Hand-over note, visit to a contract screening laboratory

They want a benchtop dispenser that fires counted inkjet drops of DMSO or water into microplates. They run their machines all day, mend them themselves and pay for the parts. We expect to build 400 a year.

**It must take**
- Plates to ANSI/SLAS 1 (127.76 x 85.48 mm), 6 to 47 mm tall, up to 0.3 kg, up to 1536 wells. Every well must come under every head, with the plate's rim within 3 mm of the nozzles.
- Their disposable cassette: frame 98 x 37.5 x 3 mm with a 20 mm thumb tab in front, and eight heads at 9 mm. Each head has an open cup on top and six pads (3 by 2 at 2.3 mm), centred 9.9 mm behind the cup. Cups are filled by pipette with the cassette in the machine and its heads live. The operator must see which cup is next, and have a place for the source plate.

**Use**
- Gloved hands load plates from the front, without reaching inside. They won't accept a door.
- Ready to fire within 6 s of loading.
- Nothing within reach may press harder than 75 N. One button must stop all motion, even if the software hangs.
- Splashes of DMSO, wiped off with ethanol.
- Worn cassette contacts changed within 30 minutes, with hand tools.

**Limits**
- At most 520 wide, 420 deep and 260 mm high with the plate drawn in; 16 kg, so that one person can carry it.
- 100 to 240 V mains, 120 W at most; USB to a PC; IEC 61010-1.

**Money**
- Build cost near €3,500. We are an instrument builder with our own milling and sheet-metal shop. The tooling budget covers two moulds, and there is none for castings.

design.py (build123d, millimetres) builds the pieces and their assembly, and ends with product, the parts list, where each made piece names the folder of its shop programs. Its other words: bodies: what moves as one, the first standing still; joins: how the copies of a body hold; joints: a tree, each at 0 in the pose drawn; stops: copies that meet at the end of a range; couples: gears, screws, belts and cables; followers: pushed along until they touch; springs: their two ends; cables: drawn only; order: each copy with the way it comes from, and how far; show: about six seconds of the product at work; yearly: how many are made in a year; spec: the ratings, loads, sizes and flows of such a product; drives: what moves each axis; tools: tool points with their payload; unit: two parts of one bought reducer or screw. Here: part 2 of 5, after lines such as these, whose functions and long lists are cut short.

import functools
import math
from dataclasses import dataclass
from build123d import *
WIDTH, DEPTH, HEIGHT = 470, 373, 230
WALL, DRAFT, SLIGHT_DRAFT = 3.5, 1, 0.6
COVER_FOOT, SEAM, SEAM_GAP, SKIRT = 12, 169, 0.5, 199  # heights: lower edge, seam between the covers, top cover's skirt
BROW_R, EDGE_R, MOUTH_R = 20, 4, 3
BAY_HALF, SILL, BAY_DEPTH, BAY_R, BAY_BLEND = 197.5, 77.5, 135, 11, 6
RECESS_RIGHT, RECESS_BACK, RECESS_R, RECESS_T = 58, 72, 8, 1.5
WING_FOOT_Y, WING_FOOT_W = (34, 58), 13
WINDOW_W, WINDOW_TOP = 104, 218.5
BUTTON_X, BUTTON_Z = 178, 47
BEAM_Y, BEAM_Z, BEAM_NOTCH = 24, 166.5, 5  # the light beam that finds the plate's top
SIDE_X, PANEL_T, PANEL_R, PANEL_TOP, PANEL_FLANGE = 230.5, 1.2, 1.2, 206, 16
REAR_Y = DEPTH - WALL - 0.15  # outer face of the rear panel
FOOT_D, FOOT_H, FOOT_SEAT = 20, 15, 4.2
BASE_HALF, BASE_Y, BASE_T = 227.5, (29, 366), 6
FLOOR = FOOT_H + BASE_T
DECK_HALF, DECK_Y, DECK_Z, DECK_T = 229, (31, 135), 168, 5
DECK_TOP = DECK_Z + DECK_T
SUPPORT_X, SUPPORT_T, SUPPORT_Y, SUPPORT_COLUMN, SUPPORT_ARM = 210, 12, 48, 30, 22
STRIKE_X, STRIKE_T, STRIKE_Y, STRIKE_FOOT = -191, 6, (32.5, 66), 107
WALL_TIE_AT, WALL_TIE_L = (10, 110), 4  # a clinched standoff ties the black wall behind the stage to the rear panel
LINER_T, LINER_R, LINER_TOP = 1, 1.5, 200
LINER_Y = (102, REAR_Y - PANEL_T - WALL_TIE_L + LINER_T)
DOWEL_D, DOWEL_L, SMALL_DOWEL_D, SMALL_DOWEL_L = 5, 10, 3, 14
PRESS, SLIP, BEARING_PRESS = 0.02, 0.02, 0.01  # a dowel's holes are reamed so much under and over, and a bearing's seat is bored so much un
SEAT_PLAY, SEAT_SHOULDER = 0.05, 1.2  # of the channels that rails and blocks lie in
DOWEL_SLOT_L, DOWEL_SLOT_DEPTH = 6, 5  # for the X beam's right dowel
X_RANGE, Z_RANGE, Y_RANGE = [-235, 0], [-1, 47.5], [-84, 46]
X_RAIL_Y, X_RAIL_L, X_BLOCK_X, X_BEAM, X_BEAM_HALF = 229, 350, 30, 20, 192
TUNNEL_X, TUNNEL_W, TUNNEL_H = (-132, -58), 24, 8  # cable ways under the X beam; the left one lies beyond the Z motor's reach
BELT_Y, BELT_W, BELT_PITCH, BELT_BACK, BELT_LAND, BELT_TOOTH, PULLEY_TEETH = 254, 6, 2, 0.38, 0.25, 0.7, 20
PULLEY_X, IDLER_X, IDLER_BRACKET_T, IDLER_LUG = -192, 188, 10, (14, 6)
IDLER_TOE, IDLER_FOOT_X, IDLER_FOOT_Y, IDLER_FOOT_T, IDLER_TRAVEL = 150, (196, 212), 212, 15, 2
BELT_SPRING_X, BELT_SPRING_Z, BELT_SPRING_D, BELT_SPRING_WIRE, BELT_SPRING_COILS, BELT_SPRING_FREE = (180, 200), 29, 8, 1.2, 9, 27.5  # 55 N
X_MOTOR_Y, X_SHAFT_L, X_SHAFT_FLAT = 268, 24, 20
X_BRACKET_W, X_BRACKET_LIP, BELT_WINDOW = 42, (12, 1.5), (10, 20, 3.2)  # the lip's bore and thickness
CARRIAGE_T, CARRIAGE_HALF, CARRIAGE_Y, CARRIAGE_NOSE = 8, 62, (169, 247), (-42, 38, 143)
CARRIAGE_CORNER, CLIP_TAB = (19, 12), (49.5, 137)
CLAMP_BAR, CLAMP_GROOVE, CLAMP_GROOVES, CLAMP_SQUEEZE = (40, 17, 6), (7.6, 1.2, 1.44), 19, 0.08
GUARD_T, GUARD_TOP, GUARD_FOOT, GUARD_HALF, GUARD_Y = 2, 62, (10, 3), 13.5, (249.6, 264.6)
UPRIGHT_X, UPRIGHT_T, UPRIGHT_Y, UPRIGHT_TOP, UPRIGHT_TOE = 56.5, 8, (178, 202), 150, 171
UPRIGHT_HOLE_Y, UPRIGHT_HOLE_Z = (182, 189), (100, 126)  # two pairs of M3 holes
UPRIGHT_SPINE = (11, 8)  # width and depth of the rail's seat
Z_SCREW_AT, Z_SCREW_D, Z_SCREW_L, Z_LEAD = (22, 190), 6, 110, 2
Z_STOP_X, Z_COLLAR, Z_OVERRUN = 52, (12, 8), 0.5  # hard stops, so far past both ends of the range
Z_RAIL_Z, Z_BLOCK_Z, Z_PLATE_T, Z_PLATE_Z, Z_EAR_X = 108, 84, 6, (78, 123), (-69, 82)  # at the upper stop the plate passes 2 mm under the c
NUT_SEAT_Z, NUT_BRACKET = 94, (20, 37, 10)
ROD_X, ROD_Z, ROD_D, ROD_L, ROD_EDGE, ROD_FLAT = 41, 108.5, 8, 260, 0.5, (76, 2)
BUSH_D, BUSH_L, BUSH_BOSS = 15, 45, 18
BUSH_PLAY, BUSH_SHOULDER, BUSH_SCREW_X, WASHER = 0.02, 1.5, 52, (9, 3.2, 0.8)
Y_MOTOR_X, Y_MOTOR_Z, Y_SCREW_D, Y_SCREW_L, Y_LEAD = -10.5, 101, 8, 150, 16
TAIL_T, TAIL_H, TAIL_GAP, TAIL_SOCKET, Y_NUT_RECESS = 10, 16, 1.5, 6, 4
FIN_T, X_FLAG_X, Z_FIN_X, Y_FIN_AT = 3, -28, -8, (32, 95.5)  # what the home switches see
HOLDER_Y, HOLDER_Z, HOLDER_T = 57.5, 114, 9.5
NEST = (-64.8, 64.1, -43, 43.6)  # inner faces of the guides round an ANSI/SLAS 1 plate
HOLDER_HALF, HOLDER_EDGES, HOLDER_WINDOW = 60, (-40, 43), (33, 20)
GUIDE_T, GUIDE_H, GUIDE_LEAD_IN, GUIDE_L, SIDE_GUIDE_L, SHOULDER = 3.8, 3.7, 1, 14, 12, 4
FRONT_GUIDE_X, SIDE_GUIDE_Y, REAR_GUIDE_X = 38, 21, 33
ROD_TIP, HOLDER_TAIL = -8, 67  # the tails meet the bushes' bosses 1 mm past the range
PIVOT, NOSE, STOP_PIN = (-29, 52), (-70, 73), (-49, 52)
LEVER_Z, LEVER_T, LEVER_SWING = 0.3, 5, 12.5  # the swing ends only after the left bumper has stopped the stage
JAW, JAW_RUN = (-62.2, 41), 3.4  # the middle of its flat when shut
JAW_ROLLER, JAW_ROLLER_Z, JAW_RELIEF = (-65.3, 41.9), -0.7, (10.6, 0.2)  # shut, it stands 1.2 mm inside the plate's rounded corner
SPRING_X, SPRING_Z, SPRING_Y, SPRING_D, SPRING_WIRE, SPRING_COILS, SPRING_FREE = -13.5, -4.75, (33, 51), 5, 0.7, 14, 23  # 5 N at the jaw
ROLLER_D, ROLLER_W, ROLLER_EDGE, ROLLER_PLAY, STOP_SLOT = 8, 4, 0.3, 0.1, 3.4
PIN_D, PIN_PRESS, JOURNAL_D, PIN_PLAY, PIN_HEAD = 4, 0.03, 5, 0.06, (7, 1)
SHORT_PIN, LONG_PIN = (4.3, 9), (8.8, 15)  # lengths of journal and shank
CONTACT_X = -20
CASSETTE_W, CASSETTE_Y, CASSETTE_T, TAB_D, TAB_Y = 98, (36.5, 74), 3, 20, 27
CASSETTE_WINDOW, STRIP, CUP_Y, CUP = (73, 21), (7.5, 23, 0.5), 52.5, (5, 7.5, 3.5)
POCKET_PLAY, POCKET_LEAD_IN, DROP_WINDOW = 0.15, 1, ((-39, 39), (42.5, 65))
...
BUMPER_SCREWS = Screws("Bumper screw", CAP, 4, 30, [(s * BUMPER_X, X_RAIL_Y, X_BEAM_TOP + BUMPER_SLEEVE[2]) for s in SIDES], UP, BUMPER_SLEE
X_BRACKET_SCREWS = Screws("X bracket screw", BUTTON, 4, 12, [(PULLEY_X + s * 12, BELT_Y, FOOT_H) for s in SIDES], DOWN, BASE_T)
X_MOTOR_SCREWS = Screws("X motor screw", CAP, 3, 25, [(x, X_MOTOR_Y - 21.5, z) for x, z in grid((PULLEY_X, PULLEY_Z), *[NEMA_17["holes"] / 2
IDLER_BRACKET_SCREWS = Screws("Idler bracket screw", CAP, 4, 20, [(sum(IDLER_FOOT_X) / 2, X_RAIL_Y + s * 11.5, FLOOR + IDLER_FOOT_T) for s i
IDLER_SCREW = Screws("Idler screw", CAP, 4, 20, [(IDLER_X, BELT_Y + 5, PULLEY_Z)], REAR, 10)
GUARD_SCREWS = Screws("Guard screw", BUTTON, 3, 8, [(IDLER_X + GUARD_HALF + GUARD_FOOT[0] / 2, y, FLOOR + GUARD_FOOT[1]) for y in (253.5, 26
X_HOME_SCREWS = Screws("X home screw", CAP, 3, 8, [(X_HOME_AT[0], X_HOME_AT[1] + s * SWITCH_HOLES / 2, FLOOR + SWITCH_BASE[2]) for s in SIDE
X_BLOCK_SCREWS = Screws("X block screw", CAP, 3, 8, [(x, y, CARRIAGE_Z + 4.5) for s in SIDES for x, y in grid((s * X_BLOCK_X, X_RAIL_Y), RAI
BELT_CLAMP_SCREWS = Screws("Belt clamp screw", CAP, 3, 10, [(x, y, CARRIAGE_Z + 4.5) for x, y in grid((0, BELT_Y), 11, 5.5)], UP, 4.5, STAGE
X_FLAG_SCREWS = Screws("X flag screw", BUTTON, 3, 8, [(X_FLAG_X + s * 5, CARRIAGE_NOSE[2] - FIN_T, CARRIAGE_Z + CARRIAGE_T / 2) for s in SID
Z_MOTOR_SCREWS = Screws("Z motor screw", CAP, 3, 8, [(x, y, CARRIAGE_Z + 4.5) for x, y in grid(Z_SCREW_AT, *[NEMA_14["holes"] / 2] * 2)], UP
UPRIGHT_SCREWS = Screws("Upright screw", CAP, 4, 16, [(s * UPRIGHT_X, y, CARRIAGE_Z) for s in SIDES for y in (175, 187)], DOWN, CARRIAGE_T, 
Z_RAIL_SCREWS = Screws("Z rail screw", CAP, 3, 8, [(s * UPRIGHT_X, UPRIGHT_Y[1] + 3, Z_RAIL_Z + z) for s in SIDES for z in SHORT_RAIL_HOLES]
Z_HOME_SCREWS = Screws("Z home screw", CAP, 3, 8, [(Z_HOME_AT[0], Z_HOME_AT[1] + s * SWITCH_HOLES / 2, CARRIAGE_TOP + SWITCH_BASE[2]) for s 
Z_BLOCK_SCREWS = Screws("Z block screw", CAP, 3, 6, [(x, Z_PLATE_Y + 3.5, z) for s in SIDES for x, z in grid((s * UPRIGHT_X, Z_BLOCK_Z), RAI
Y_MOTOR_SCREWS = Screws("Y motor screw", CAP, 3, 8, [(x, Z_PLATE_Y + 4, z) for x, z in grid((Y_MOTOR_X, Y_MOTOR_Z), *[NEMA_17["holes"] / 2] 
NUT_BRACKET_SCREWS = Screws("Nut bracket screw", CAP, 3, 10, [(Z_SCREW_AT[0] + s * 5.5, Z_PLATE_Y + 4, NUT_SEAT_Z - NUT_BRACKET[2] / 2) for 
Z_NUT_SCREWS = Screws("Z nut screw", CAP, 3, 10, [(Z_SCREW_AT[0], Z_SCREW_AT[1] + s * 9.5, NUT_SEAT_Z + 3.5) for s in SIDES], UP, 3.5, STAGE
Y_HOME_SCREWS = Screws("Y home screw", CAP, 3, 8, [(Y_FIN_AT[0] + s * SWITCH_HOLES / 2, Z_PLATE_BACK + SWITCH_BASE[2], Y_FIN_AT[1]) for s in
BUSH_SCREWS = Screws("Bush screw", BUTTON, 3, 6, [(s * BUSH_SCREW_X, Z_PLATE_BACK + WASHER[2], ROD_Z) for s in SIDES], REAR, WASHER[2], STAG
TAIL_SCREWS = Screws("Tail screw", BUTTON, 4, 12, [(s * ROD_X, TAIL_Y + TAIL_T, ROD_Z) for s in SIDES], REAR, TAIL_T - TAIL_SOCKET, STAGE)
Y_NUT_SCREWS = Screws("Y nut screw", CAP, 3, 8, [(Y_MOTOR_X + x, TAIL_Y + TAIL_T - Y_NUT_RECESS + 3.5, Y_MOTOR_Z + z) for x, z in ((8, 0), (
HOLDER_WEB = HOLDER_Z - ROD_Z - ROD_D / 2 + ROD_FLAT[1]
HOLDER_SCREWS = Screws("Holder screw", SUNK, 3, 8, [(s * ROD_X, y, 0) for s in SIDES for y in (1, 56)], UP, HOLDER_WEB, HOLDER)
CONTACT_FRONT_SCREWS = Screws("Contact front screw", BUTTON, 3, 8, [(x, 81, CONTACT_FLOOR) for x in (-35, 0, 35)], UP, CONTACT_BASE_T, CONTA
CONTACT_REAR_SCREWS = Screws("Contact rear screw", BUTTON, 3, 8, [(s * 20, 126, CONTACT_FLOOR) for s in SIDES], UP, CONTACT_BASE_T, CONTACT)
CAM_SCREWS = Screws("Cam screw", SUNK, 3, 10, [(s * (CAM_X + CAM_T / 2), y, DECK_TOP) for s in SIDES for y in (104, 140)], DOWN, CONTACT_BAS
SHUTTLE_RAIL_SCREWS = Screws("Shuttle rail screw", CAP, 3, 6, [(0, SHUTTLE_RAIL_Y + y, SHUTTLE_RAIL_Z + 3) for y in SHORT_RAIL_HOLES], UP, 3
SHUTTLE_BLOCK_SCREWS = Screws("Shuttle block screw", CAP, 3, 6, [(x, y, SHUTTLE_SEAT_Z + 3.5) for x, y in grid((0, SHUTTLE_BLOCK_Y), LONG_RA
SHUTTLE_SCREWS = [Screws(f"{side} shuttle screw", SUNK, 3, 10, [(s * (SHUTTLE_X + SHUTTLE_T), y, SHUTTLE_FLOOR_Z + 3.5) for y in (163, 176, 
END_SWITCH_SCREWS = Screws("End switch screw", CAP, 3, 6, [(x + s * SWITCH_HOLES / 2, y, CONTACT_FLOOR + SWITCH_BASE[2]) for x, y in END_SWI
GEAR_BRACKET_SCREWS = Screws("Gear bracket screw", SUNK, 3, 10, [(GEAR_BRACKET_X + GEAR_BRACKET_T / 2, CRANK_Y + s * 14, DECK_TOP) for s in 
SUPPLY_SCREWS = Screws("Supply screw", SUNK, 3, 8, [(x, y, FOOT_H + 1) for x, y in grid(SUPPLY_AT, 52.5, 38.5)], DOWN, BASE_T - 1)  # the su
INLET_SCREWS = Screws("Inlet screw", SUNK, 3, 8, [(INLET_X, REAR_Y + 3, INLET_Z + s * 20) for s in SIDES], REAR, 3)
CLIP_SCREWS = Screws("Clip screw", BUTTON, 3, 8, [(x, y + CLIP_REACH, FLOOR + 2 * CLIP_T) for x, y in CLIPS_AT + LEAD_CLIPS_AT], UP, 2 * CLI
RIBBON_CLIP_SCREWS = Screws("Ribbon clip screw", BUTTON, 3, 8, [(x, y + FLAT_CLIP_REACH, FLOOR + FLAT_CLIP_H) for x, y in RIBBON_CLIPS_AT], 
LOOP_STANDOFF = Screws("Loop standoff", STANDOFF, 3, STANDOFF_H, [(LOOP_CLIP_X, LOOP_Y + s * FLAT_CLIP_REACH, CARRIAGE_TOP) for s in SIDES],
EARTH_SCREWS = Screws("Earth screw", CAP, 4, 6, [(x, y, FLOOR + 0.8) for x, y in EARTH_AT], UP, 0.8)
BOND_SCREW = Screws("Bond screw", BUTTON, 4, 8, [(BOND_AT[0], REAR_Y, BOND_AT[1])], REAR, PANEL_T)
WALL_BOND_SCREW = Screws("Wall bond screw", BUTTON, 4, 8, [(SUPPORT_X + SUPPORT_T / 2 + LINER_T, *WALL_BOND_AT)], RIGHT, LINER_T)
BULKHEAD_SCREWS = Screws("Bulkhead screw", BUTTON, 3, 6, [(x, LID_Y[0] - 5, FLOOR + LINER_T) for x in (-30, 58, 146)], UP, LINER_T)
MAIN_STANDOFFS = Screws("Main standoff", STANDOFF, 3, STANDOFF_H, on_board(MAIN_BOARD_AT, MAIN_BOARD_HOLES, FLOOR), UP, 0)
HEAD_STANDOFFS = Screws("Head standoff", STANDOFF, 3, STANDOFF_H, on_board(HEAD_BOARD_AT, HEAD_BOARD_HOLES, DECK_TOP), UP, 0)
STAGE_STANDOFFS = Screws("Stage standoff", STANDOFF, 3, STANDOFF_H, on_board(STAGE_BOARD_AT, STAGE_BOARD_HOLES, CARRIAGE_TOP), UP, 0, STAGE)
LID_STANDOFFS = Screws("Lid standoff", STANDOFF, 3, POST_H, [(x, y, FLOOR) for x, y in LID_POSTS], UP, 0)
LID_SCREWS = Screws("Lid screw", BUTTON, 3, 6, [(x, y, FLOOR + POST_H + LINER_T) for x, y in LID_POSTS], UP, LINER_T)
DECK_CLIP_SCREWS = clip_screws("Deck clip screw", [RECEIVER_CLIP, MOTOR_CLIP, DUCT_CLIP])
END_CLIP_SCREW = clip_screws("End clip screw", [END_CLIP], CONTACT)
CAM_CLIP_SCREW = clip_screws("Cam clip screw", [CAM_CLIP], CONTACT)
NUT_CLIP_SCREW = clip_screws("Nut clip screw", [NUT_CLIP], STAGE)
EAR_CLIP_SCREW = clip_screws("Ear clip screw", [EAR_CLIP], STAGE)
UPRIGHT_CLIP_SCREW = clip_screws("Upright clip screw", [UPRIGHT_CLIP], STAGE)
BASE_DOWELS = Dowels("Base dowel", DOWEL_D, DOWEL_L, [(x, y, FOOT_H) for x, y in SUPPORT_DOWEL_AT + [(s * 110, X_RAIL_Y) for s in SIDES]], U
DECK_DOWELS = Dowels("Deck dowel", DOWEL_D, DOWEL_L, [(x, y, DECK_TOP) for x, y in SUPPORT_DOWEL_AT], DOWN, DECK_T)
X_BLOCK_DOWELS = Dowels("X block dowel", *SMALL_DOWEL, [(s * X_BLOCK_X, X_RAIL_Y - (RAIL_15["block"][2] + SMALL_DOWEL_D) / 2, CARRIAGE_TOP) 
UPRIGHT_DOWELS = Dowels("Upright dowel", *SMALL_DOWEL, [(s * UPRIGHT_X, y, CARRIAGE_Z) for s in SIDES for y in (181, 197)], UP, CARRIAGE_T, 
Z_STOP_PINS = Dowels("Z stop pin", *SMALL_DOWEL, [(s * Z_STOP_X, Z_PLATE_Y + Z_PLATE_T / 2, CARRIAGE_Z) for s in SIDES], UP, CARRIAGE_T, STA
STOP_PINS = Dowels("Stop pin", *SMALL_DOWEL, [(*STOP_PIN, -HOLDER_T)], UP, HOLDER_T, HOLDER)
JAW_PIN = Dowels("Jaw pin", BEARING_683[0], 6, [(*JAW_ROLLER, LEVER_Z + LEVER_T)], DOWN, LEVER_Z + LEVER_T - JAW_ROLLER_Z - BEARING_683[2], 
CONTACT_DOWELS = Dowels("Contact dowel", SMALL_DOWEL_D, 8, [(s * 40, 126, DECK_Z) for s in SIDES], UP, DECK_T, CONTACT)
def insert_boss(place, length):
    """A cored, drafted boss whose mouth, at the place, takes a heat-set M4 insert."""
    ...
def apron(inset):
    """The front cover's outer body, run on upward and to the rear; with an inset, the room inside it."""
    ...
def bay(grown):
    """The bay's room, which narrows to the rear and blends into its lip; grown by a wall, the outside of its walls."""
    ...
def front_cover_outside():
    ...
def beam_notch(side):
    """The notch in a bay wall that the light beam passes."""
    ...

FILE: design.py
@functools.cache
def make_front_cover():
    rim = lambda y: SEAM - SEAM_GAP - (y - front_y(SEAM)) * tan(SLIGHT_DRAFT)
    with BuildPart() as room:
        add(apron(WALL))
        with BuildSketch(Plane.YZ):  # behind the cheeks
            outline((cheek_y(0), 0), (2 * BAY_DEPTH, 0), (2 * BAY_DEPTH, HEIGHT), (cheek_y(HEIGHT), HEIGHT))
        extrude(amount=WIDTH, both=True)
        add(bay(WALL), mode=Mode.SUBTRACT)
    with BuildPart() as cover:
        add(front_cover_outside())
        add(room.part, mode=Mode.SUBTRACT)
        with BuildSketch(Plane.YZ):
            outline((-5, rim(-5)), (2 * BAY_DEPTH, rim(2 * BAY_DEPTH)), (2 * BAY_DEPTH, HEIGHT), (-5, HEIGHT))
        extrude(amount=WIDTH, both=True, mode=Mode.SUBTRACT)
        with BuildSketch(Plane.YZ):  # the bay's walls pass under the deck
            step = DECK_Y[0] - 1
            outline((step, rim(step) - 0.8), (2 * BAY_DEPTH, rim(2 * BAY_DEPTH) - 0.8), (2 * BAY_DEPTH, HEIGHT), (step, HEIGHT))
        extrude(amount=BAY_HALF + 2 * WALL, both=True, mode=Mode.SUBTRACT)
        for x, y, z in FRONT_STANDOFFS.seats:  # their standoffs bear on the deck supports
            insert_boss(facing((x, y, z), REAR), y - front_y(z) - WALL + 1)
        with Locations(facing((BUTTON_X, 0, BUTTON_Z), REAR)):
            Cone(8.2, 8.35, 10, align=ON, mode=Mode.SUBTRACT)
        for side in SIDES:
            add(beam_notch(side), mode=Mode.SUBTRACT)
    return cover.part


def make_recess_wall():
    """Blue sheet, bent to a U, that closes the recess; the contact block comes through its window."""
    left, right, t, top, low = -BAY_HALF - 0.6, RECESS_RIGHT + 0.6, RECESS_T, HEIGHT - WALL - 0.3, DECK_TOP + 0.3
    front = lambda z: front_y(z) + WALL + 0.3
    flange = (RECESS_SCREWS.seats[0][0] - 8, RECESS_SCREWS.seats[-1][0] + 8)
    with BuildPart() as wall:
        with BuildSketch(Plane.XY.offset(SEAM)):
            patch((left - t, right + t), (-30, RECESS_BACK + t), RECESS_R + t)
            patch((left, right), (-40, RECESS_BACK), RECESS_R, Mode.SUBTRACT)
        extrude(amount=top - SEAM)
        with BuildSketch(Plane.YZ):  # the wings follow the brow, and step over the deck
            outline((front(SEAM), SEAM), (DECK_Y[0] - 0.5, SEAM), (DECK_Y[0] - 0.5, low), (2 * RECESS_BACK, low), (2 * RECESS_BACK, top), (front(top), top, BROW_R - WALL - 0.3))
            with Locations((BEAM_Y, BEAM_Z)):
                Circle(BEAM_NOTCH / 2 + 1, mode=Mode.SUBTRACT)
        extrude(amount=WIDTH, both=True, mode=Mode.INTERSECT)
        with BuildSketch(across(RECESS_BACK + 2 * t)):
            patch((CONTACT_X - WINDOW_W / 2, CONTACT_X + WINDOW_W / 2), (SEAM - 5, WINDOW_TOP), 2.5)
            patch((flange[0] - t, flange[1] + t), (SEAM, DECK_TOP + 2 * t))
        extrude(amount=3 * t, mode=Mode.SUBTRACT)
        with BuildSketch(Plane.YZ.offset(flange[0])):  # the foot, bent to the rear
            patch((RECESS_BACK, RECESS_BACK + 40), (DECK_TOP, top), 2 * t)
            patch((RECESS_BACK + t, RECESS_BACK + 50), (DECK_TOP + t, HEIGHT), t, Mode.SUBTRACT)
            patch((RECESS_BACK, RECESS_BACK + 16), (DECK_TOP, DECK_TOP + 2 * t), mode=Mode.INTERSECT)
        extrude(amount=flange[1] - flange[0])
        block((right - t, right + 2 * t), (WING_FOOT_Y[0] - t, WING_FOOT_Y[1] + t), (SEAM, DECK_TOP + 2 * t), Mode.SUBTRACT)
        with BuildSketch(across(WING_FOOT_Y[1])):  # the right wing's foot, bent outward
            patch((right, right + 40), (DECK_TOP, top), 2 * t)
            patch((right + t, right + 50), (DECK_TOP + t, HEIGHT), t, Mode.SUBTRACT)
            patch((right, right + WING_FOOT_W), (DECK_TOP, DECK_TOP + 2 * t), mode=Mode.INTERSECT)
        extrude(amount=WING_FOOT_Y[1] - WING_FOOT_Y[0])
        clearance_holes(RECESS_SCREWS)
        clearance_holes(WING_SCREWS)
    return wall.part


def make_right_panel():
    """Grey side: its front edge tucks behind the cheek, its foot under the base, and the rear flange takes clinch nuts."""
    t, bend, low = PANEL_T, PANEL_R + PANEL_T, FOOT_H - PANEL_T
    inner, start = SIDE_X - PANEL_FLANGE, BASE_Y[0]
    with BuildPart() as panel:
        with BuildSketch(Plane.YZ.offset(SIDE_X)):
            outline((start, low + bend), (REAR_INNER - bend, low + bend), (REAR_INNER - bend, PANEL_TOP), (cheek_y(PANEL_TOP) - 5, PANEL_TOP, 2), (cheek_y(low + 8) - 5, low + 8), (start, low + 5))
        extrude(amount=-t)
        with BuildSketch(across(REAR_INNER - bend - 1)):
            patch((0, SIDE_X), (low, HEIGHT), bend)
            patch((0, SIDE_X - t), (FOOT_H, HEIGHT), PANEL_R, Mode.SUBTRACT)
            patch((inner, SIDE_X), (low, low + bend), mode=Mode.INTERSECT)
        extrude(amount=REAR_INNER - bend - 1 - start)
        with BuildSketch(Plane.XY.offset(FLOOR + 1)):
            patch((0, SIDE_X), (0, REAR_INNER), bend)
            patch((0, SIDE_X - t), (0, REAR_INNER - t), PANEL_R, Mode.SUBTRACT)
            patch((inner, SIDE_X), (REAR_INNER - bend, REAR_INNER), mode=Mode.INTERSECT)
        extrude(amount=PANEL_TOP - FLOOR - 1)
        clearance_holes(SIDE_SCREWS)
        bore(REAR_SCREWS.places(t), CLINCH_HOLE, t)
        with BuildSketch(Plane.XY.offset(low)):  # the driver's way to the top cover's screw
            x, y, _ = TOP_COVER_SCREWS.seats[1]
            patch((inner - 5, x + 4), (y - 5, y + 5), 3.5)
        extrude(amount=t, mode=Mode.SUBTRACT)
    return panel.part


def make_left_panel():
    with BuildPart() as panel:
        add(mirror(make_right_panel(), Plane.YZ, mode=Mode.PRIVATE))
    return panel.part


def make_rear_panel():
    with BuildPart() as panel:
        with BuildSketch(across(REAR_Y)):
            patch((-SIDE_X + 2.5, SIDE_X - 2.5), (FOOT_H, PANEL_TOP + 6), 2)
            patch((INLET_X - 23.75, INLET_X + 23.75), (INLET_Z - 13.75, INLET_Z + 13.75), 1.5, Mode.SUBTRACT)  # IEC 60320 C14 inlet
            usb_x, usb_z = MAIN_BOARD_AT[0] + USB_X, FLOOR + STANDOFF_H + BOARD_T
            patch((usb_x - 7.5, usb_x + 7.5), (usb_z - 1, usb_z + 12.5), 1, Mode.SUBTRACT)  # USB type B
            with Locations((SUPPLY_AT[0] - 6, 56), (MAIN_BOARD_AT[0] - 22, 56)):
                with GridLocations(8, 0, 12, 1):
                    SlotOverall(22, 3, rotation=90, mode=Mode.SUBTRACT)
        extrude(amount=PANEL_T)
        clearance_holes(REAR_SCREWS)
        clearance_holes(BOND_SCREW)
        clearance_holes(WALL_TIE_SCREW)
        for screws in (SKIRT_SCREWS, INLET_SCREWS):
            bore(screws.places(screws.grip), CLINCH_HOLE, PANEL_T)
    return panel.part


def make_bay_wall():
    """Black sheet round the stage, screwed to the deck supports and the rear panel; it bridges the electronics."""
    inner, t = SUPPORT_X + SUPPORT_T / 2, LINER_T
    with BuildPart() as wall:
        with BuildSketch(Plane.XY.offset(FLOOR)):
            patch((-inner - t, inner + t), (0, LINER_Y[1]), LINER_R + t)
            patch((-inner, inner), (0, LINER_Y[1] - t), LINER_R, Mode.SUBTRACT)
        extrude(amount=LINER_TOP - FLOOR)
        with BuildSketch(Plane.YZ):
            clear = DECK_Y[1] + 2
            outline((LINER_Y[0], FLOOR, 2), (DEPTH, FLOOR), (DEPTH, LINER_TOP), (clear, LINER_TOP, 2), (clear, DECK_Z - 1, 2), (LINER_Y[0], DECK_Z - 1, 2))
        extrude(amount=WIDTH, both=True, mode=Mode.INTERSECT)
        block((-WIDTH, WIDTH), (LINER_Y[1] - 8, DEPTH), (0, FLOOR + POST_H + 2), Mode.SUBTRACT)
        for screws in (*LINER_SCREWS, WALL_BOND_SCREW):
            clearance_holes(screws)
        bore(WALL_TIE_SCREW.places(PANEL_T + WALL_TIE_L - t), CLINCH_HOLE, t)
    return wall.part


def make_bulkhead():
    """Shuts the mains off from the bay; the low-voltage cables pass under its left end."""
    t, bend, back, top = LINER_T, LINER_R + LINER_T, LID_Y[0] + LINER_T, FLOOR + POST_H - 0.5
    (first, last, width), way = BULKHEAD_FOOT, FLOOR + CABLE_WAY_H
    with BuildPart() as bulkhead:
        with BuildSketch(across(back)):
            outline((BULKHEAD_LEFT, top, 2), (BULKHEAD_LEFT, way, 2), (first, way, 2), (first, FLOOR + bend), (last, FLOOR + bend),
                    (last, FLOOR + bend + t), (LID_X[1], FLOOR + bend + t, 2), (LID_X[1], top, 2))
        extrude(amount=t)
        with BuildSketch(Plane.YZ.offset(first)):
            patch((0, back), (FLOOR, HEIGHT), bend)
            patch((0, back - t), (FLOOR + t, HEIGHT), LINER_R, Mode.SUBTRACT)
            patch((back - width, back), (FLOOR, FLOOR + bend), mode=Mode.INTERSECT)
        extrude(amount=last - first)
        clearance_holes(BULKHEAD_SCREWS)
    return bulkhead.part


def make_electronics_cover():
    """Slides out to the rear by its lip, under the bay wall."""
    t, under = LINER_T, FLOOR + POST_H
    with BuildPart() as cover:
        with BuildSketch(Plane.YZ.offset(LID_X[0])):
            patch((0, LID_Y[1] + t), (0, under + t), LINER_R + t)
            patch((0, LID_Y[1]), (0, under), LINER_R, Mode.SUBTRACT)
            patch((LID_Y[0], DEPTH), (under + t - LID_LIP, under + t), mode=Mode.INTERSECT)
        extrude(amount=LID_X[1] - LID_X[0])
        clearance_holes(LID_SCREWS)
    return cover.part


# Frame and deck


BASE_CLEARED = [SUPPORT_SCREWS, X_BEAM_SCREWS, X_BRACKET_SCREWS, SUPPLY_SCREWS]
BASE_TAPPED = [FOOT_SCREWS, SIDE_SCREWS, X_HOME_SCREWS, IDLER_BRACKET_SCREWS, GUARD_SCREWS, EARTH_SCREWS, CLIP_SCREWS, RIBBON_CLIP_SCREWS, BULKHEAD_SCREWS, MAIN_STANDOFFS, LID_STANDOFFS]


def make_base_plate():
    """Its threads and the seats of the earth terminals and panels stay bare."""
    with BuildPart() as base:
        with BuildSketch(Plane.XY.offset(FOOT_H)):
            patch((-BASE_HALF, BASE_HALF), BASE_Y, 3)
            for x, y, _ in TOP_COVER_SCREWS.seats:  # the driver's way to the top cover's screws
                patch((x - math.copysign(5, x), 2 * x), (y - 5, y + 5), 4, Mode.SUBTRACT)
            with Locations((MAIN_BOARD_AT[0] - 10, MAIN_BOARD_AT[1] - 5)):  # air comes in under the main board
                with GridLocations(14, 0, 6, 1):
                    SlotOverall(40, 6, rotation=90, mode=Mode.SUBTRACT)
        extrude(amount=BASE_T)
        for screws in BASE_CLEARED:
            clearance_holes(screws, BASE_T - screws.grip)
        for screws in BASE_TAPPED:
            tapped_holes(screws, BASE_T)
        pressed_holes(BASE_DOWELS)
    return base.part


def make_deck_support():
    """A C, open to the rear; drawn in the place of the right one."""
    back, column = DECK_Y[1], SUPPORT_Y + SUPPORT_COLUMN
    with BuildPart() as support:
        with BuildSketch(Plane.YZ.offset(SUPPORT_X)):
            outline((SUPPORT_Y, FLOOR), (back, FLOOR), (back, FLOOR + SUPPORT_ARM, 3), (column, FLOOR + SUPPORT_ARM, 8.5),
                    (column, DECK_Z - SUPPORT_ARM, 8.5), (back, DECK_Z - SUPPORT_ARM, 3), (back, DECK_Z), (SUPPORT_Y, DECK_Z))
        extrude(amount=SUPPORT_T / 2, both=True)
        tapped_holes(SUPPORT_SCREWS)
        tapped_holes(DECK_SCREWS)
        tapped_holes(LINER_SCREWS[1], SUPPORT_T)
        clearance_holes(FRONT_COVER_SCREWS)
        slip_holes(BASE_DOWELS)
        slip_holes(DECK_DOWELS)
    return support.part


def cassette_outline(play):
    """The cassette's frame in plan, with the notches that key it in its pocket."""
    half, (front, rear) = CASSETTE_W / 2 + play, CASSETTE_Y
    with BuildSketch() as plan:
        patch((-half, half), (front - play, rear + play), 2 + play)
        with Locations((-23.5, rear + 0.5), (22, rear + 0.5)):
            Circle(3 - play, mode=Mode.SUBTRACT)
        with Locations((-half - 0.5, CUP_Y + 2), (half + 0.5, CUP_Y + 9), (half + 0.5, CUP_Y - 2)):
            Circle(3 - play, mode=Mode.SUBTRACT)
        slot((0, TAB_Y), (0, front + 5), TAB_D + 6 * play)
    return plan.sketch


def make_deck(lead_in=POCKET_LEAD_IN):
    with BuildPart() as deck:
        with BuildSketch(Plane.XY.offset(DECK_Z)):
            patch((-DECK_HALF, DECK_HALF), DECK_Y, 2)
            with Locations((CONTACT_X, 0)):  # the drops fall through here, and without a cassette the spring pins touch nothing
                patch(*DROP_WINDOW, 3.5, Mode.SUBTRACT)
            with Locations(IONIZER_AT):
                RectangleRounded(IONIZER[0] + 0.6, IONIZER[1] + 0.6, 3.2, mode=Mode.SUBTRACT)
        extrude(amount=DECK_T)
        with BuildSketch(Plane.XY.offset(POCKET_Z)):
            with Locations((CONTACT_X, 0)):
                add(cassette_outline(POCKET_PLAY))
        extrude(amount=CASSETTE_T, mode=Mode.SUBTRACT)
        if lead_in:
            chamfer([e for e in deck.edges(Select.LAST).group_by(Axis.Z)[-1] if e.center().Y > DECK_Y[0] + 0.1], lead_in)
        with BuildSketch(Plane.XY.offset(DECK_TOP)):
            patch(DUCT_X, about(DUCT_Y, DUCT_W), 3.2)
        extrude(amount=-DUCT_DEPTH, mode=Mode.SUBTRACT)
        for screws in (DECK_SCREWS, TOP_COVER_SCREWS, STRIKE_SCREWS, BEAM_HOLDER_SCREWS):
            clearance_holes(screws)
        for screws in (RECESS_SCREWS, WING_SCREWS, IONIZER_SCREWS, HEAD_STANDOFFS, CONTACT_FRONT_SCREWS, CONTACT_REAR_SCREWS, DECK_CLIP_SCREWS):
            tapped_holes(screws, DECK_T, CASE)
        bore(CAM_SCREWS.places(-DECK_T, CASE)[::2], 8, DECK_T)  # the driver's way to the cam plates' screws
        pressed_holes(DECK_DOWELS)
        pressed_holes(CONTACT_DOWELS, unit=CASE)
    return deck.part


def make_strike_plate():
    """Hangs from the deck at the bay's left wall, and opens the plate clamp at any height of the stage."""
    with BuildPart() as plate:
        with BuildSketch(Plane.YZ.offset(STRIKE_X)):
            outline((STRIKE_Y[0], STRIKE_FOOT, 1.5), (STRIKE_Y[1], STRIKE_FOOT, 1.5), (STRIKE_Y[1], DECK_Z), (STRIKE_Y[0], DECK_Z))
        extrude(amount=STRIKE_T / 2, both=True)
        tapped_holes(STRIKE_SCREWS)
    return plate.part


BEAM_HEAD, BEAM_APERTURE = (6, 18), 1
BEAM_SET_SCREW_Z = BEAM_Z + BEAM_HEAD[0] / 2 + 4


def make_beam_holder():
    """Holds the light beam's sender or receiver under a front corner of the deck; drawn in the place of the right one."""
    w, length, t = BEAM_HOLDER
    front, nose = BEAM_Y - 6, DECK_Y[0] - 0.5
    with BuildPart() as holder:
        with BuildSketch(Plane.XY.offset(DECK_Z - t)):
            patch((BEAM_HOLDER_X - w / 2, BEAM_HOLDER_X + w / 2), (front, front + length), 1)
        extrude(amount=BEAM_SET_SCREW_Z - DECK_Z + t)
        block((0, WIDTH), (nose, DEPTH), (DECK_Z, HEIGHT), Mode.SUBTRACT)
        bore([facing((BEAM_HOLDER_X + w / 2, BEAM_Y, BEAM_Z), RIGHT)], BEAM_HEAD[0], w, 0.3)
        bore([facing((BEAM_HOLDER_X, BEAM_Y, BEAM_SET_SCREW_Z), UP)], 3, BEAM_SET_SCREW_Z - BEAM_Z)
        tapped_holes(BEAM_HOLDER_SCREWS, t)
    return holder.part

# X axis


def make_x_beam():
    """The rail lies in a channel on its top, and the belt's spring in its right end. The left dowel places it; the right one stands in a slot, and only sets its direction."""
    right_dowel, right_bumper = BASE_DOWELS.seats[-1], BUMPER_SCREWS.seats[-1]
    with BuildPart() as beam:
        block((-X_BEAM_HALF, X_BEAM_HALF), about(X_RAIL_Y, X_BEAM), (FLOOR, X_BEAM_TOP + SEAT_SHOULDER))
        block((-WIDTH, WIDTH), about(X_RAIL_Y, RAIL_15["w"] + SEAT_PLAY), (X_BEAM_TOP, HEIGHT), Mode.SUBTRACT)
        for x in TUNNEL_X:
            block(about(x, TUNNEL_W), (0, DEPTH), (FLOOR, FLOOR + TUNNEL_H), Mode.SUBTRACT)
        for screws in (X_BEAM_SCREWS, X_RAIL_SCREWS):
            tapped_holes(screws)
        tapped_holes(BUMPER_SCREWS, but=right_bumper)
        bore([facing((*right_bumper[:2], X_BEAM_TOP), UP)], BUMPER_SCREWS.d, X_BEAM_TOP - BELT_SPRING_Z)  # tapped through into the spring's bore
        slip_holes(BASE_DOWELS, but=right_dowel)
        with BuildSketch(Plane.XY.offset(FLOOR)):
            with Locations(right_dowel[:2]):
                SlotOverall(DOWEL_SLOT_L, DOWEL_D + SEAT_PLAY)
        extrude(amount=DOWEL_SLOT_DEPTH, mode=Mode.SUBTRACT)
        bore([facing((X_BEAM_HALF, X_RAIL_Y, BELT_SPRING_Z), RIGHT)], BELT_SPRING_D + 0.5, X_BEAM_HALF - BELT_SPRING_X[0])
    return beam.part


def make_x_motor_bracket():
    """A block round the pulley. Its bearing carries the tip of the motor's shaft, and takes 39 N of the belt's 55; the belt leaves by a window too narrow for a finger."""
    half, (lip, _), (wide, high, radius) = X_BRACKET_W / 2, X_BRACKET_LIP, BELT_WINDOW
    flange = [facing((PULLEY_X, X_MOTOR_Y, PULLEY_Z), REAR)]
    with BuildPart() as bracket:
        with BuildSketch(across(X_MOTOR_Y)):
            outline((PULLEY_X - half, FLOOR), (PULLEY_X + half, FLOOR), (PULLEY_X + half, PULLEY_Z + half, 3), (PULLEY_X - half, PULLEY_Z + half, 3))
        extrude(amount=X_BRACKET_T)
        bore(flange, MOTOR_PILOT + 0.1, X_SHAFT_L - BEARING_625[2], 0.3)
        bore(flange, BEARING_625[1] - BEARING_PRESS, X_SHAFT_L)
        bore(flange, lip, X_BRACKET_T)
        with BuildSketch(Plane.YZ.offset(PULLEY_X)):
            patch(about(BELT_Y + 0.5, wide), about(PULLEY_Z, high), radius)
        extrude(amount=half, mode=Mode.SUBTRACT)
        clearance_holes(X_MOTOR_SCREWS, X_BRACKET_T - X_MOTOR_SCREWS.grip)
        tapped_holes(X_BRACKET_SCREWS)
    return bracket.part


def make_idler_bracket():
    """Slides along the X beam's rear face. The spring behind its foot tensions the belt, and two screws from above then lock it."""
    (left, right), front = IDLER_FOOT_X, X_RAIL_Y + X_BEAM / 2
    rear = front + IDLER_BRACKET_T
    with BuildPart() as bracket:
        with BuildSketch(Plane.XY.offset(FLOOR)):
            outline((IDLER_TOE, front, 1), (left, front, 2.1), (left, IDLER_FOOT_Y, 2), (right, IDLER_FOOT_Y, 2), (right, rear, 2), (IDLER_TOE, rear, 2))
            for x, y, _ in IDLER_BRACKET_SCREWS.seats:
                slot((x - IDLER_TRAVEL, y), (x + IDLER_TRAVEL, y), CLEARANCE[4], Mode.SUBTRACT)
        extrude(amount=IDLER_FOOT_T)
        block(about(IDLER_X, IDLER_LUG[0]), (front, rear), (FLOOR, PULLEY_Z + IDLER_LUG[1]))
        tapped_holes(IDLER_SCREW, IDLER_BRACKET_T)
        bore([facing((left, X_RAIL_Y, BELT_SPRING_Z), LEFT)], BELT_SPRING_D + 0.5, BELT_SPRING_X[1] - left)
    return bracket.part


def coil_spring(d, wire, ends):
    with BuildPart() as spring:
        Cylinder(d / 2, ends[1] - ends[0], align=ON)
        Hole(d / 2 - wire)
    return spring.part


def make_belt_spring():
    return coil_spring(BELT_SPRING_D, BELT_SPRING_WIRE, BELT_SPRING_X)


def make_idler_guard():
    """A hood that keeps fingers from where the belt runs onto the idler; it drops over the belt, and its foot points outward."""
    x, half, (front, rear), (foot, foot_t), t = IDLER_X, GUARD_HALF, GUARD_Y, GUARD_FOOT, GUARD_T
    with BuildPart() as guard:
        with BuildSketch(across(rear)):
            outline((x - half, FLOOR), (x + half, FLOOR), (x + half, GUARD_TOP, 6), (x - half, GUARD_TOP, 6))
            patch((x, x + half + foot), (FLOOR, FLOOR + foot_t))
            patch((x - half + t, x + half - t), (0, GUARD_TOP - t), 6 - t, Mode.SUBTRACT)
        extrude(amount=rear - front)
        block((x - 2 * half, x), about(BELT_Y, BELT_W + 3), (0, CARRIAGE_Z + 1), Mode.SUBTRACT)
        clearance_holes(GUARD_SCREWS)
    return guard.part


def make_x_carriage():
    """Two dowels lie against the blocks' datum faces, four stand in the uprights, and two end the Z carriage's way down."""
    (front, rear), (left, right, nose), half = CARRIAGE_Y, CARRIAGE_NOSE, CARRIAGE_HALF
    (tab, tip), (corner_x, corner_y) = CLIP_TAB, CARRIAGE_CORNER
    tongue, tail = CLAMP_BAR[0] / 2, BELT_Y + CLAMP_BAR[1] / 2 + 1
    with BuildPart() as carriage:
        with BuildSketch(Plane.XY.offset(CARRIAGE_Z)):
            outline((-half, front, 2), (left, front, 5.5), (left, nose, 2), (right, nose, 2), (right, front, 5.5), (tab, front, 5.5), (tab, tip, 2), (half, tip, 2),
                    (half, rear - corner_y, 3), (half - corner_x, rear, 3), (tongue, rear, 5.5), (tongue, tail, 2),
                    (-tongue, tail, 2), (-tongue, rear, 5.5), (corner_x - half, rear, 3), (-half, rear - corner_y, 3))
        extrude(amount=CARRIAGE_T)
        bore([facing((*Z_SCREW_AT, CARRIAGE_Z), DOWN)], MOTOR_PILOT + 0.1, CARRIAGE_T, 0.3)
        for screws in (X_BLOCK_SCREWS, BELT_CLAMP_SCREWS, Z_MOTOR_SCREWS):
            clearance_holes(screws, CARRIAGE_T - screws.grip)
        clearance_holes(UPRIGHT_SCREWS)
        for screws in (Z_HOME_SCREWS, STAGE_STANDOFFS, LOOP_STANDOFF):
            tapped_holes(screws, CARRIAGE_T)
        tapped_holes(X_FLAG_SCREWS)
        for dowels in (X_BLOCK_DOWELS, UPRIGHT_DOWELS, Z_STOP_PINS):
            pressed_holes(dowels)
    return carriage.part


def make_belt_clamp():
    """Both ends of the belt lie in its channel, teeth between its ribs, and are squeezed against the carriage."""
    length, width, t = CLAMP_BAR
    land = BELT_BACK + BELT_LAND - CLAMP_SQUEEZE
    with BuildPart() as clamp:
        with Locations((0, BELT_Y, CARRIAGE_Z)):
            Box(length, width, t, align=UNDER)
        fillet(clamp.edges().filter_by(Axis.Z), 1.5)
        with Locations((0, BELT_Y, CARRIAGE_Z)):
            Box(length, BELT_W + 0.4, land, align=UNDER, mode=Mode.SUBTRACT)
        with BuildSketch(Plane.XY.offset(CARRIAGE_Z)):
            with Locations((0, BELT_Y)):
                with GridLocations(BELT_PITCH, 0, CLAMP_GROOVES, 1):
                    SlotOverall(*CLAMP_GROOVE[:2], rotation=90)
        extrude(amount=-CLAMP_GROOVE[2], mode=Mode.SUBTRACT)
        tapped_holes(BELT_CLAMP_SCREWS, t)
    return clamp.part


def make_x_flag():
    with BuildPart() as flag:
        with BuildSketch(across(CARRIAGE_NOSE[2])):
            neck = CARRIAGE_Z - 4
            outline((X_FLAG_X - 10, CARRIAGE_TOP + 1, 2), (X_FLAG_X - 10, neck, 2), (X_FLAG_X - 4, neck - 6), (X_FLAG_X - 4, FLOOR + 4, 1),
                    (X_FLAG_X + 4, FLOOR + 4, 1), (X_FLAG_X + 4, neck - 6), (X_FLAG_X + 10, neck, 2), (X_FLAG_X + 10, CARRIAGE_TOP + 1, 2))
        extrude(amount=X_FLAG_SCREWS.grip)
        clearance_holes(X_FLAG_SCREWS)
    return flag.part


# Z and Y axes


def make_upright():
    """Carries a Z rail in a channel on its rear edge; drawn in the place of the right one, which also holds the Z loop's fixed clip."""
    front, rear = UPRIGHT_Y
    with BuildPart() as upright:
        with BuildSketch(Plane.YZ.offset(UPRIGHT_X)):
            outline((UPRIGHT_TOE, CARRIAGE_TOP), (rear, CARRIAGE_TOP), (rear, UPRIGHT_TOP), (front, UPRIGHT_TOP, 4), (front, CARRIAGE_TOP + 28, 10), (UPRIGHT_TOE, CARRIAGE_TOP + 16, 4))
        extrude(amount=UPRIGHT_T / 2, both=True)
        block(about(UPRIGHT_X, UPRIGHT_SPINE[0]), (rear - UPRIGHT_SPINE[1], rear + SEAT_SHOULDER), (CARRIAGE_TOP, UPRIGHT_TOP))
        block(about(UPRIGHT_X, RAIL_9["w"] + SEAT_PLAY), (rear, DEPTH), (0, HEIGHT), Mode.SUBTRACT)
        bore([facing((UPRIGHT_X + UPRIGHT_T / 2, y, z), RIGHT) for y in UPRIGHT_HOLE_Y for z in UPRIGHT_HOLE_Z], UPRIGHT_CLIP_SCREW.d, UPRIGHT_T)
        tapped_holes(UPRIGHT_SCREWS)
        tapped_holes(Z_RAIL_SCREWS)
        slip_holes(UPRIGHT_DOWELS)
    return upright.part


def make_z_carriage():
    """A plate that rides on the Z blocks, with the Y motor between two bosses. Each holds a bush between a shoulder and a washer; the longer ear takes the Z loop's moving clip."""
    (low, top), ear, boss = Z_PLATE_Z, CARRIAGE_Z + Z_STOP_PINS.length + Z_OVERRUN - Z_RANGE[0], ROD_X + BUSH_BOSS / 2
    with BuildPart() as carriage:
        with BuildSketch(across(Z_PLATE_BACK)):
            left, right = ([(s * (UPRIGHT_X - 18), low, 3), (s * (UPRIGHT_X - 13), ear, 2), (tip, ear, 3), (tip, Z_BLOCK_Z + 12, 3), (s * (boss + 4), top, 4)] for s, tip in zip(SIDES, Z_EAR_X))
            outline(*right, *left[::-1])
        extrude(amount=Z_PLATE_T)
        with BuildSketch(across(Z_PLATE_BACK)):  # the fin that dips into the home switch
            left, right, tip = Z_FIN_X - 3, Z_FIN_X + 3, CARRIAGE_TOP + 5
            outline((left - 5, low + 1), (left - 5, low), (left, low, 2.2), (left, tip, 1), (right, tip, 1), (right, low, 2.2), (right + 5, low), (right + 5, low + 1))
        extrude(amount=FIN_T)
        with BuildSketch(across(Z_PLATE_Y)):
            with Locations(*[(s * ROD_X, ROD_Z) for s in SIDES]):
                RectangleRounded(BUSH_BOSS, BUSH_BOSS + 1, 7)
        extrude(amount=BUSH_L + BUSH_SHOULDER - Z_PLATE_T)
        seats = [facing((s * ROD_X, Z_PLATE_BACK, ROD_Z), REAR) for s in SIDES]
        bore(seats, BUSH_D + BUSH_PLAY, BUSH_L, 0.3)
        bore(seats, BUSH_D - 3, BUSH_L + BUSH_SHOULDER)
        bore([facing((Y_MOTOR_X, Z_PLATE_Y, Y_MOTOR_Z), FRONT)], MOTOR_PILOT + 0.1, Z_PLATE_T)
        for screws in (Z_BLOCK_SCREWS, Y_MOTOR_SCREWS, NUT_BRACKET_SCREWS):
            clearance_holes(screws, Z_PLATE_T - screws.grip)
        for screws in (Y_HOME_SCREWS, BUSH_SCREWS, EAR_CLIP_SCREW):
            tapped_holes(screws, Z_PLATE_T)
    return carriage.part


def make_nut_bracket():
    w, length, t = NUT_BRACKET
    x, front = Z_SCREW_AT[0], Z_PLATE_Y - length
    with BuildPart() as bracket:
        with BuildSketch(Plane.XY.offset(NUT_SEAT_Z)):
            outline((x - w / 2, Z_PLATE_Y), (x - w / 2, front, 6), (x + w / 2, front, 6), (x + w / 2, Z_PLATE_Y))
        extrude(amount=-t)
        bore([facing((*Z_SCREW_AT, NUT_SEAT_Z), UP)], Z_SCREW_D + 2, t, 0.3)
        tapped_holes(Z_NUT_SCREWS, t)
        tapped_holes(NUT_CLIP_SCREW, t)
        tapped_holes(NUT_BRACKET_SCREWS)
    return bracket.part


def make_y_rod():
    """Induction-hardened shaft along y from its front tip, soft in its core and bought annealed where the holder lies on its flat."""
    with BuildPart() as rod:
        with Locations(facing((0, 0, 0), REAR)):
            Cylinder(ROD_D / 2, ROD_L, align=ON)
        chamfer(rod.edges().filter_by(GeomType.CIRCLE), ROD_EDGE)
        block((-ROD_D, ROD_D), (0, ROD_FLAT[0]), (ROD_D / 2 - ROD_FLAT[1], ROD_D), Mode.SUBTRACT)
        tapped_holes(HOLDER_SCREWS, ROD_D, ROD_PLACES[1])
        tapped_holes(TAIL_SCREWS, unit=ROD_PLACES[1])
    return rod.part


ROD_PLACES = [STAGE * Pos(s * ROD_X, HOLDER_Y + ROD_TIP, ROD_Z) for s in SIDES]


def make_tail_bar():
    """Joins the rods' rear ends and carries the Y nut."""
    half, low, top, back = ROD_X + TAIL_H / 2 - 1, ROD_Z - TAIL_H / 2, ROD_Z + TAIL_H / 2, TAIL_Y + TAIL_T
    x, belly = Y_MOTOR_X, Y_MOTOR_Z - 14
    with BuildPart() as bar:
        with BuildSketch(across(back)):
            outline((-half, top, 6), (-half, low, 6), (x - 22, low, 6), (x - 9, belly, 6), (x + 9, belly, 6), (x + 22, low, 6), (half, low, 6), (half, top, 6))
        extrude(amount=TAIL_T)
        with BuildSketch(across(back)):  # the fin that enters the home switch
            left, right, tip = Y_FIN_AT[0] - FIN_T / 2, Y_FIN_AT[0] + FIN_T / 2, Y_FIN_AT[1] - 3
            outline((left - 5, low + 1), (right + 5, low + 1), (right + 5, low), (right, low, 2.2), (right, tip), (left, tip), (left, low, 2.2), (left - 5, low))
        extrude(amount=TAIL_T - 3)
        bore([facing((s * ROD_X, TAIL_Y, ROD_Z), FRONT) for s in SIDES], ROD_D + 0.05, TAIL_SOCKET, 0.3)
        bore([facing((x, back, Y_MOTOR_Z), REAR)], 22.5, Y_NUT_RECESS)
        bore([facing((x, back, Y_MOTOR_Z), REAR)], 10.4, TAIL_T)
        clearance_holes(TAIL_SCREWS)
        tapped_holes(Y_NUT_SCREWS, TAIL_T - Y_NUT_RECESS)
    return bar.part


# Plate holder and clamp


def guides():
    """Each guide of the nest: the middle of its inner face, the way it faces, and its length."""
    left, right, front, rear = NEST
    return ([((s * FRONT_GUIDE_X, front), REAR, GUIDE_L) for s in SIDES] + [((REAR_GUIDE_X, rear), FRONT, GUIDE_L)]
            + [((x, s * SIDE_GUIDE_Y), way, SIDE_GUIDE_L) for x, way in ((left, RIGHT), (right, LEFT)) for s in SIDES])


def guide_place(middle, way):
    """Local y points out of the nest."""
    return Pos(*middle) * Rot(0, 0, math.degrees(math.atan2(-way[1], -way[0])) - 90)


def make_plate_holder():
    front, rear = HOLDER_EDGES
    with BuildPart() as holder:
        with BuildSketch() as plan:
            outline((-HOLDER_HALF, front), (HOLDER_HALF, front), (HOLDER_HALF, rear), (ROD_X + 9, rear), (ROD_X + 9, HOLDER_TAIL), (ROD_X - 9, HOLDER_TAIL), (ROD_X - 9, rear + 6),
                    (REAR_GUIDE_X - GUIDE_L + 2, rear + 6), (REAR_GUIDE_X - GUIDE_L + 2, rear), (PIVOT[0] + 6, rear), (PIVOT[0] + 6, PIVOT[1] + 5), (9 - ROD_X, HOLDER_TAIL),
                    (-ROD_X - 13, HOLDER_TAIL), (-ROD_X - 13, rear), (-HOLDER_HALF, rear))
            for middle, way, length in guides():  # an ear under each guide but the rear one, with a shoulder at each side
                if way != FRONT:
                    with Locations(guide_place(middle, way)):
                        outline((-length / 2 - SHOULDER, -6), (length / 2 + SHOULDER, -6), (length / 2 + SHOULDER, 0.4), (length / 2, 0.4), (length / 2, GUIDE_T), (-length / 2, GUIDE_T), (-length / 2, 0.4), (-length / 2 - SHOULDER, 0.4))
            fillet(plan.vertices(), 1.6)
            RectangleRounded(*HOLDER_WINDOW, 3, mode=Mode.SUBTRACT)
        extrude(amount=-HOLDER_T)
        for middle, way, length in guides():
            with BuildPart(mode=Mode.PRIVATE) as guide:
                with BuildSketch():
                    outline((-length / 2, 0), (length / 2, 0), (length / 2, GUIDE_T, 1.6), (-length / 2, GUIDE_T, 1.6))
                extrude(amount=GUIDE_H)
                chamfer(guide.edges().group_by(Axis.Z)[-1].sort_by(Axis.Y)[0], GUIDE_LEAD_IN)
            with Locations(guide_place(middle, way)):
                add(guide.part)
        with BuildSketch(Plane.XY.offset(-HOLDER_WEB)):  # channels for the rods
            for s in SIDES:
                patch((s * ROD_X - ROD_D / 2 - 0.05, s * ROD_X + ROD_D / 2 + 0.05), (ROD_TIP - 4, HOLDER_TAIL + 10), 3.5)
        extrude(amount=-HOLDER_T, mode=Mode.SUBTRACT)
        clearance_holes(HOLDER_SCREWS)
        bore([facing((*PIVOT, 0), UP)], PIN_D, HOLDER_T, 0.2)
        pressed_holes(STOP_PINS)
        bore([facing((SPRING_X, rear, SPRING_Z), REAR)], SPRING_D + 0.3, rear - SPRING_Y[0])
    return holder.part


def swung(point, degrees):
    """A point of the holder as the clamp lever sees it after opening by so much."""
    v = Vector(point[0] - PIVOT[0], point[1] - PIVOT[1]).rotate(Axis.Z, degrees)
    return PIVOT[0] + v.X, PIVOT[1] + v.Y


def make_clamp_lever():
    """A jaw with a ball bearing under its corner that rolls the plate to the front and right, a tail for the roller, and a lug that hangs behind the holder for the spring."""
    (x, y), top = JAW, LEVER_Z + LEVER_T
    left, rear = x - JAW_RUN, y + JAW_RUN
    knee, slack = (-53.5, 56.5), math.degrees((STOP_SLOT - STOP_PINS.d) / 2 / math.dist(PIVOT, STOP_PIN))
    lip = JAW_ROLLER_Z + BEARING_683[2]
    lug = (SPRING_X - 4.5, SPRING_X + 4.5), (SPRING_Y[1] - 1.5, SPRING_Y[1] + 3)
    with BuildPart() as lever:
        with BuildSketch(Plane.XY.offset(LEVER_Z)):
            outline((left - GUIDE_T, y - 8, 1), (left, y - 8, 0.5), (left, y - JAW_RUN, 2), (x + JAW_RUN, rear, 2), (x + 23, rear), (x + 25.5, rear + 2.5, 3),
                    (lug[0][0], lug[1][0] - 3, 3), (lug[0][1], lug[1][0], 1), (lug[0][1], lug[1][1], 1), (PIVOT[0], PIVOT[1] + 6, 6), (-54, 60), (-57, 53), (left - GUIDE_T, rear, 3))
            slot(knee, NOSE, ROLLER_D - 0.6)
            swing = Edge.make_three_point_arc(*[swung(STOP_PIN, degrees) for degrees in (slack, LEVER_SWING / 2, LEVER_SWING - slack)])
            SlotArc(swing, STOP_SLOT, mode=Mode.SUBTRACT)  # the stop pin ends the swing both ways
        extrude(amount=LEVER_T)
        with Locations((*JAW_ROLLER, lip + JAW_RELIEF[1])):  # room for the bearing, and a boss for its inner ring
            Cylinder(JAW_RELIEF[0] / 2, LEVER_T, align=UNDER, mode=Mode.SUBTRACT)
            Cylinder(BEARING_683_RACE / 2, JAW_RELIEF[1], align=UNDER)
        pressed_holes(JAW_PIN)
        with BuildSketch(Plane.XY.offset(LEVER_Z)):
            patch(*lug, 1)
        extrude(amount=SPRING_Z - 4 - LEVER_Z)
        with Locations((*PIVOT, 0)):  # it rubs on this boss only
            Cylinder(4.5, LEVER_Z, align=ON)
        bore([facing((*PIVOT, top), UP)], JOURNAL_D, top)
        bore([facing((*PIVOT, top), UP)], PIN_HEAD[0] + 0.5, PIN_HEAD[1] + 0.1)
        bore([facing((*NOSE, LEVER_Z), DOWN)], PIN_D, LEVER_T, 0.2)
        bore([facing((SPRING_X, lug[1][0], SPRING_Z), FRONT)], SPRING_D + 0.5, SPRING_Y[1] - lug[1][0])
    return lever.part


def make_clamp_spring():
    return coil_spring(SPRING_D, SPRING_WIRE, SPRING_Y)


def headed_pin(journal, length):
    """Pressed into a reamed hole up to its shoulder; a roller or the clamp lever turns under its head."""
    r, running, (head, thick) = (PIN_D + PIN_PRESS) / 2, (JOURNAL_D - PIN_PLAY) / 2, PIN_HEAD
    with BuildPart() as pin:
        add(turned((0, thick), (head / 2, thick), (head / 2, 0), (running, 0), (running, -journal),
                   (r, -journal), (r, 0.5 - length), (r - 0.3, -length), (0, -length)))
    return pin.part


def make_short_pin():
    return headed_pin(*SHORT_PIN)


def make_long_pin():
    return headed_pin(*LONG_PIN)


def make_roller():
    with BuildPart() as roller:
        Cylinder(ROLLER_D / 2, ROLLER_W, align=ON)
        chamfer(roller.edges().filter_by(GeomType.CIRCLE), ROLLER_EDGE)
        Hole(JOURNAL_D / 2)
    return roller.part


# Contact unit. Its rollers, their pins, the link's rod and the rail are greased with PTFE grease
# The crank only pushes, through a sprung link: on its way down the block presses with 45 N at most, and a hand can lift it without current.
# A light spring draws it back, and lifts it toward the window's edge with under 5 N.

ANCHORS = [facing((RETURN_X, y + s * ANCHOR["d"] / 2, RETURN_Z), (0, 0, s)) for s, y in zip(SIDES, RETURN_Y)]  # the necks that the return spring hooks into


def anchor_hole(anchor, z, depth):
    """From the face at z."""
    bore([anchor * Pos(0, 0, -abs(z - RETURN_Z))], ANCHOR["d"] - PRESS, depth, 0.3)


def make_contact_base():
    """Dowelled to the deck that holds the cassette; the shuttle's rail lies in its channel."""
    front, rear = CONTACT_BASE_Y
    half, wide = CAM_X + CAM_T, GEAR_BRACKET_X + GEAR_BRACKET_T + 2
    with BuildPart() as base:
        with BuildSketch(Plane.XY.offset(DECK_TOP)):
            half_plan = [(half + 2, front, 1), (half + 2, DECK_Y[1] + 4, 6), (wide, CAM_BACK + 3, 3), (wide, rear, 3)]
            outline(*half_plan, *[(-x, y, r) for x, y, r in half_plan[::-1]])
            patch((-WIDTH, DUCT_NOTCH - half - 2), about(DUCT_Y, DUCT_W), 3.2, Mode.SUBTRACT)  # the deck's leads rise here
        extrude(amount=CONTACT_BASE_T)
        with BuildSketch(Plane.XY.offset(SHUTTLE_RAIL_Z)):
            slot((0, SHUTTLE_RAIL_Y - SHORT_RAIL_L / 2), (0, DEPTH), RAIL_9["w"] + SEAT_PLAY)
        extrude(amount=SHUTTLE_RAIL_SINK, mode=Mode.SUBTRACT)
        slip_holes(CONTACT_DOWELS, CONTACT_BASE_T)
        for screws in (CONTACT_FRONT_SCREWS, CONTACT_REAR_SCREWS, CAM_SCREWS, GEAR_BRACKET_SCREWS):
            clearance_holes(screws)
        for screws in (SHUTTLE_RAIL_SCREWS, END_SWITCH_SCREWS, END_CLIP_SCREW):
            tapped_holes(screws, CONTACT_BASE_T)
        anchor_hole(ANCHORS[1], CONTACT_FLOOR, CONTACT_BASE_T)
    return base.part


def make_right_cam_plate():
    """An L-shaped groove leads the block's rear roller forward, then straight down; the front one rolls along a shelf and over its edge."""
    (first, y), r = CAM_PIN_Y, ROLLER_D / 2 + CAM_PLAY
    front, shelf, step = first - REACH + r, CAM_PIN_Z - r, first + r + 0.5
    with BuildPart() as plate:
        with BuildSketch(Plane.YZ.offset(CAM_X)):
            outline((front, CONTACT_FLOOR), (CAM_BACK, CONTACT_FLOOR), (CAM_BACK, CAM_TOP, 6), (step, CAM_TOP, 2), (step, shelf, 3.2), (front, shelf))
        extrude(amount=CAM_T)
        with BuildSketch(Plane.YZ.offset(CAM_X)):
            slot((y + 0.5, CAM_PIN_Z), (y - REACH, CAM_PIN_Z), 2 * r)
            slot((y - REACH, CAM_PIN_Z), (y - REACH, CAM_PIN_Z - DROP - 0.5), 2 * r)
        extrude(amount=CAM_GROOVE, mode=Mode.SUBTRACT)
        tapped_holes(CAM_SCREWS)
    return plate.part


def make_left_cam_plate():
    with BuildPart() as plate:
        add(mirror(make_right_cam_plate(), Plane.YZ, mode=Mode.PRIVATE))
        tapped_holes(CAM_CLIP_SCREW, CAM_T)
    return plate.part

def shuttle_plate(side, *rear):
    """A side of the shuttle. Its slots at 45 degrees carry the block's inner rollers along, and force them down at the cams' corner."""
    (front, back), (low, top), (above, below) = SHUTTLE_Y, SHUTTLE_Z, SHUTTLE_RUN_OUT
    with BuildPart() as plate:
        with BuildSketch(Plane.YZ.offset(side * SHUTTLE_X)):
            outline((front, top, 4), (front, low + 12, 6), (front + 12, low, 6), *rear)
            for y in CAM_PIN_Y:
                slot((y - above, CAM_PIN_Z + above), (y + DROP + below, CAM_PIN_Z - DROP - below), ROLLER_D + 2 * CAM_PLAY, Mode.SUBTRACT)
        extrude(amount=side * SHUTTLE_T)
        clearance_holes(SHUTTLE_SCREWS[side > 0])
    return plate.part


def make_right_shuttle_plate():
    """Cut down to a ledge under the crank's roller; the step in front of that ends the link's travel."""
    (low, top), back, step = SHUTTLE_Z, SHUTTLE_Y[1], PADDLE_Y - PADDLE_T - LINK_TRAVEL
    return shuttle_plate(1, (back, low, 2), (back, LEDGE_Z, 2), (step, LEDGE_Z, 3.2), (step, top, 2))


def make_left_shuttle_plate():
    """With the fin that the two end switches see."""
    (low, top), back, tip = SHUTTLE_Z, SHUTTLE_Y[1], CONTACT_FLOOR + 5
    first, last = (CRANK_Y + STROKE / 2 + s * END_FIN_W / 2 for s in SIDES)
    return shuttle_plate(-1, (first, low, 2.1), (first, tip, 1), (last, tip, 1), (last, low, 2.1), (back, low, 2), (back, low + 12, 3), (back - 40, top, 10))


def make_shuttle_floor():
    """Its saddle takes the rail's block between two shoulders, and the link's rod slides in its lug."""
    y, top = SHUTTLE_FLOOR_Y, SHUTTLE_FLOOR_TOP
    with BuildPart() as floor:
        block((-SHUTTLE_X, SHUTTLE_X), y, (SHUTTLE_FLOOR_Z, top))
        block((-SADDLE_HALF, SADDLE_HALF), y, (SHUTTLE_SEAT_Z - 2 * SEAT_SHOULDER, top))
        block(about(0, LONG_RAIL_9["block"][2] + SEAT_PLAY), y, (0, SHUTTLE_SEAT_Z), Mode.SUBTRACT)
        block(about(LINK_X, LINK_LUG), (PADDLE_Y, y[1]), (top, LINK_Z + LINK_LUG / 2))
        bore([facing((LINK_X, y[1], LINK_Z), REAR)], LINK_ROD["d"] + LINK_PLAY, y[1] - PADDLE_Y, 0.3)
        clearance_holes(SHUTTLE_BLOCK_SCREWS, top - SHUTTLE_SEAT_Z - SHUTTLE_BLOCK_SCREWS.grip)
        for screws in SHUTTLE_SCREWS:
            tapped_holes(screws)
        anchor_hole(ANCHORS[0], SHUTTLE_FLOOR_Z, SHUTTLE_FLOOR_T)
    return floor.part
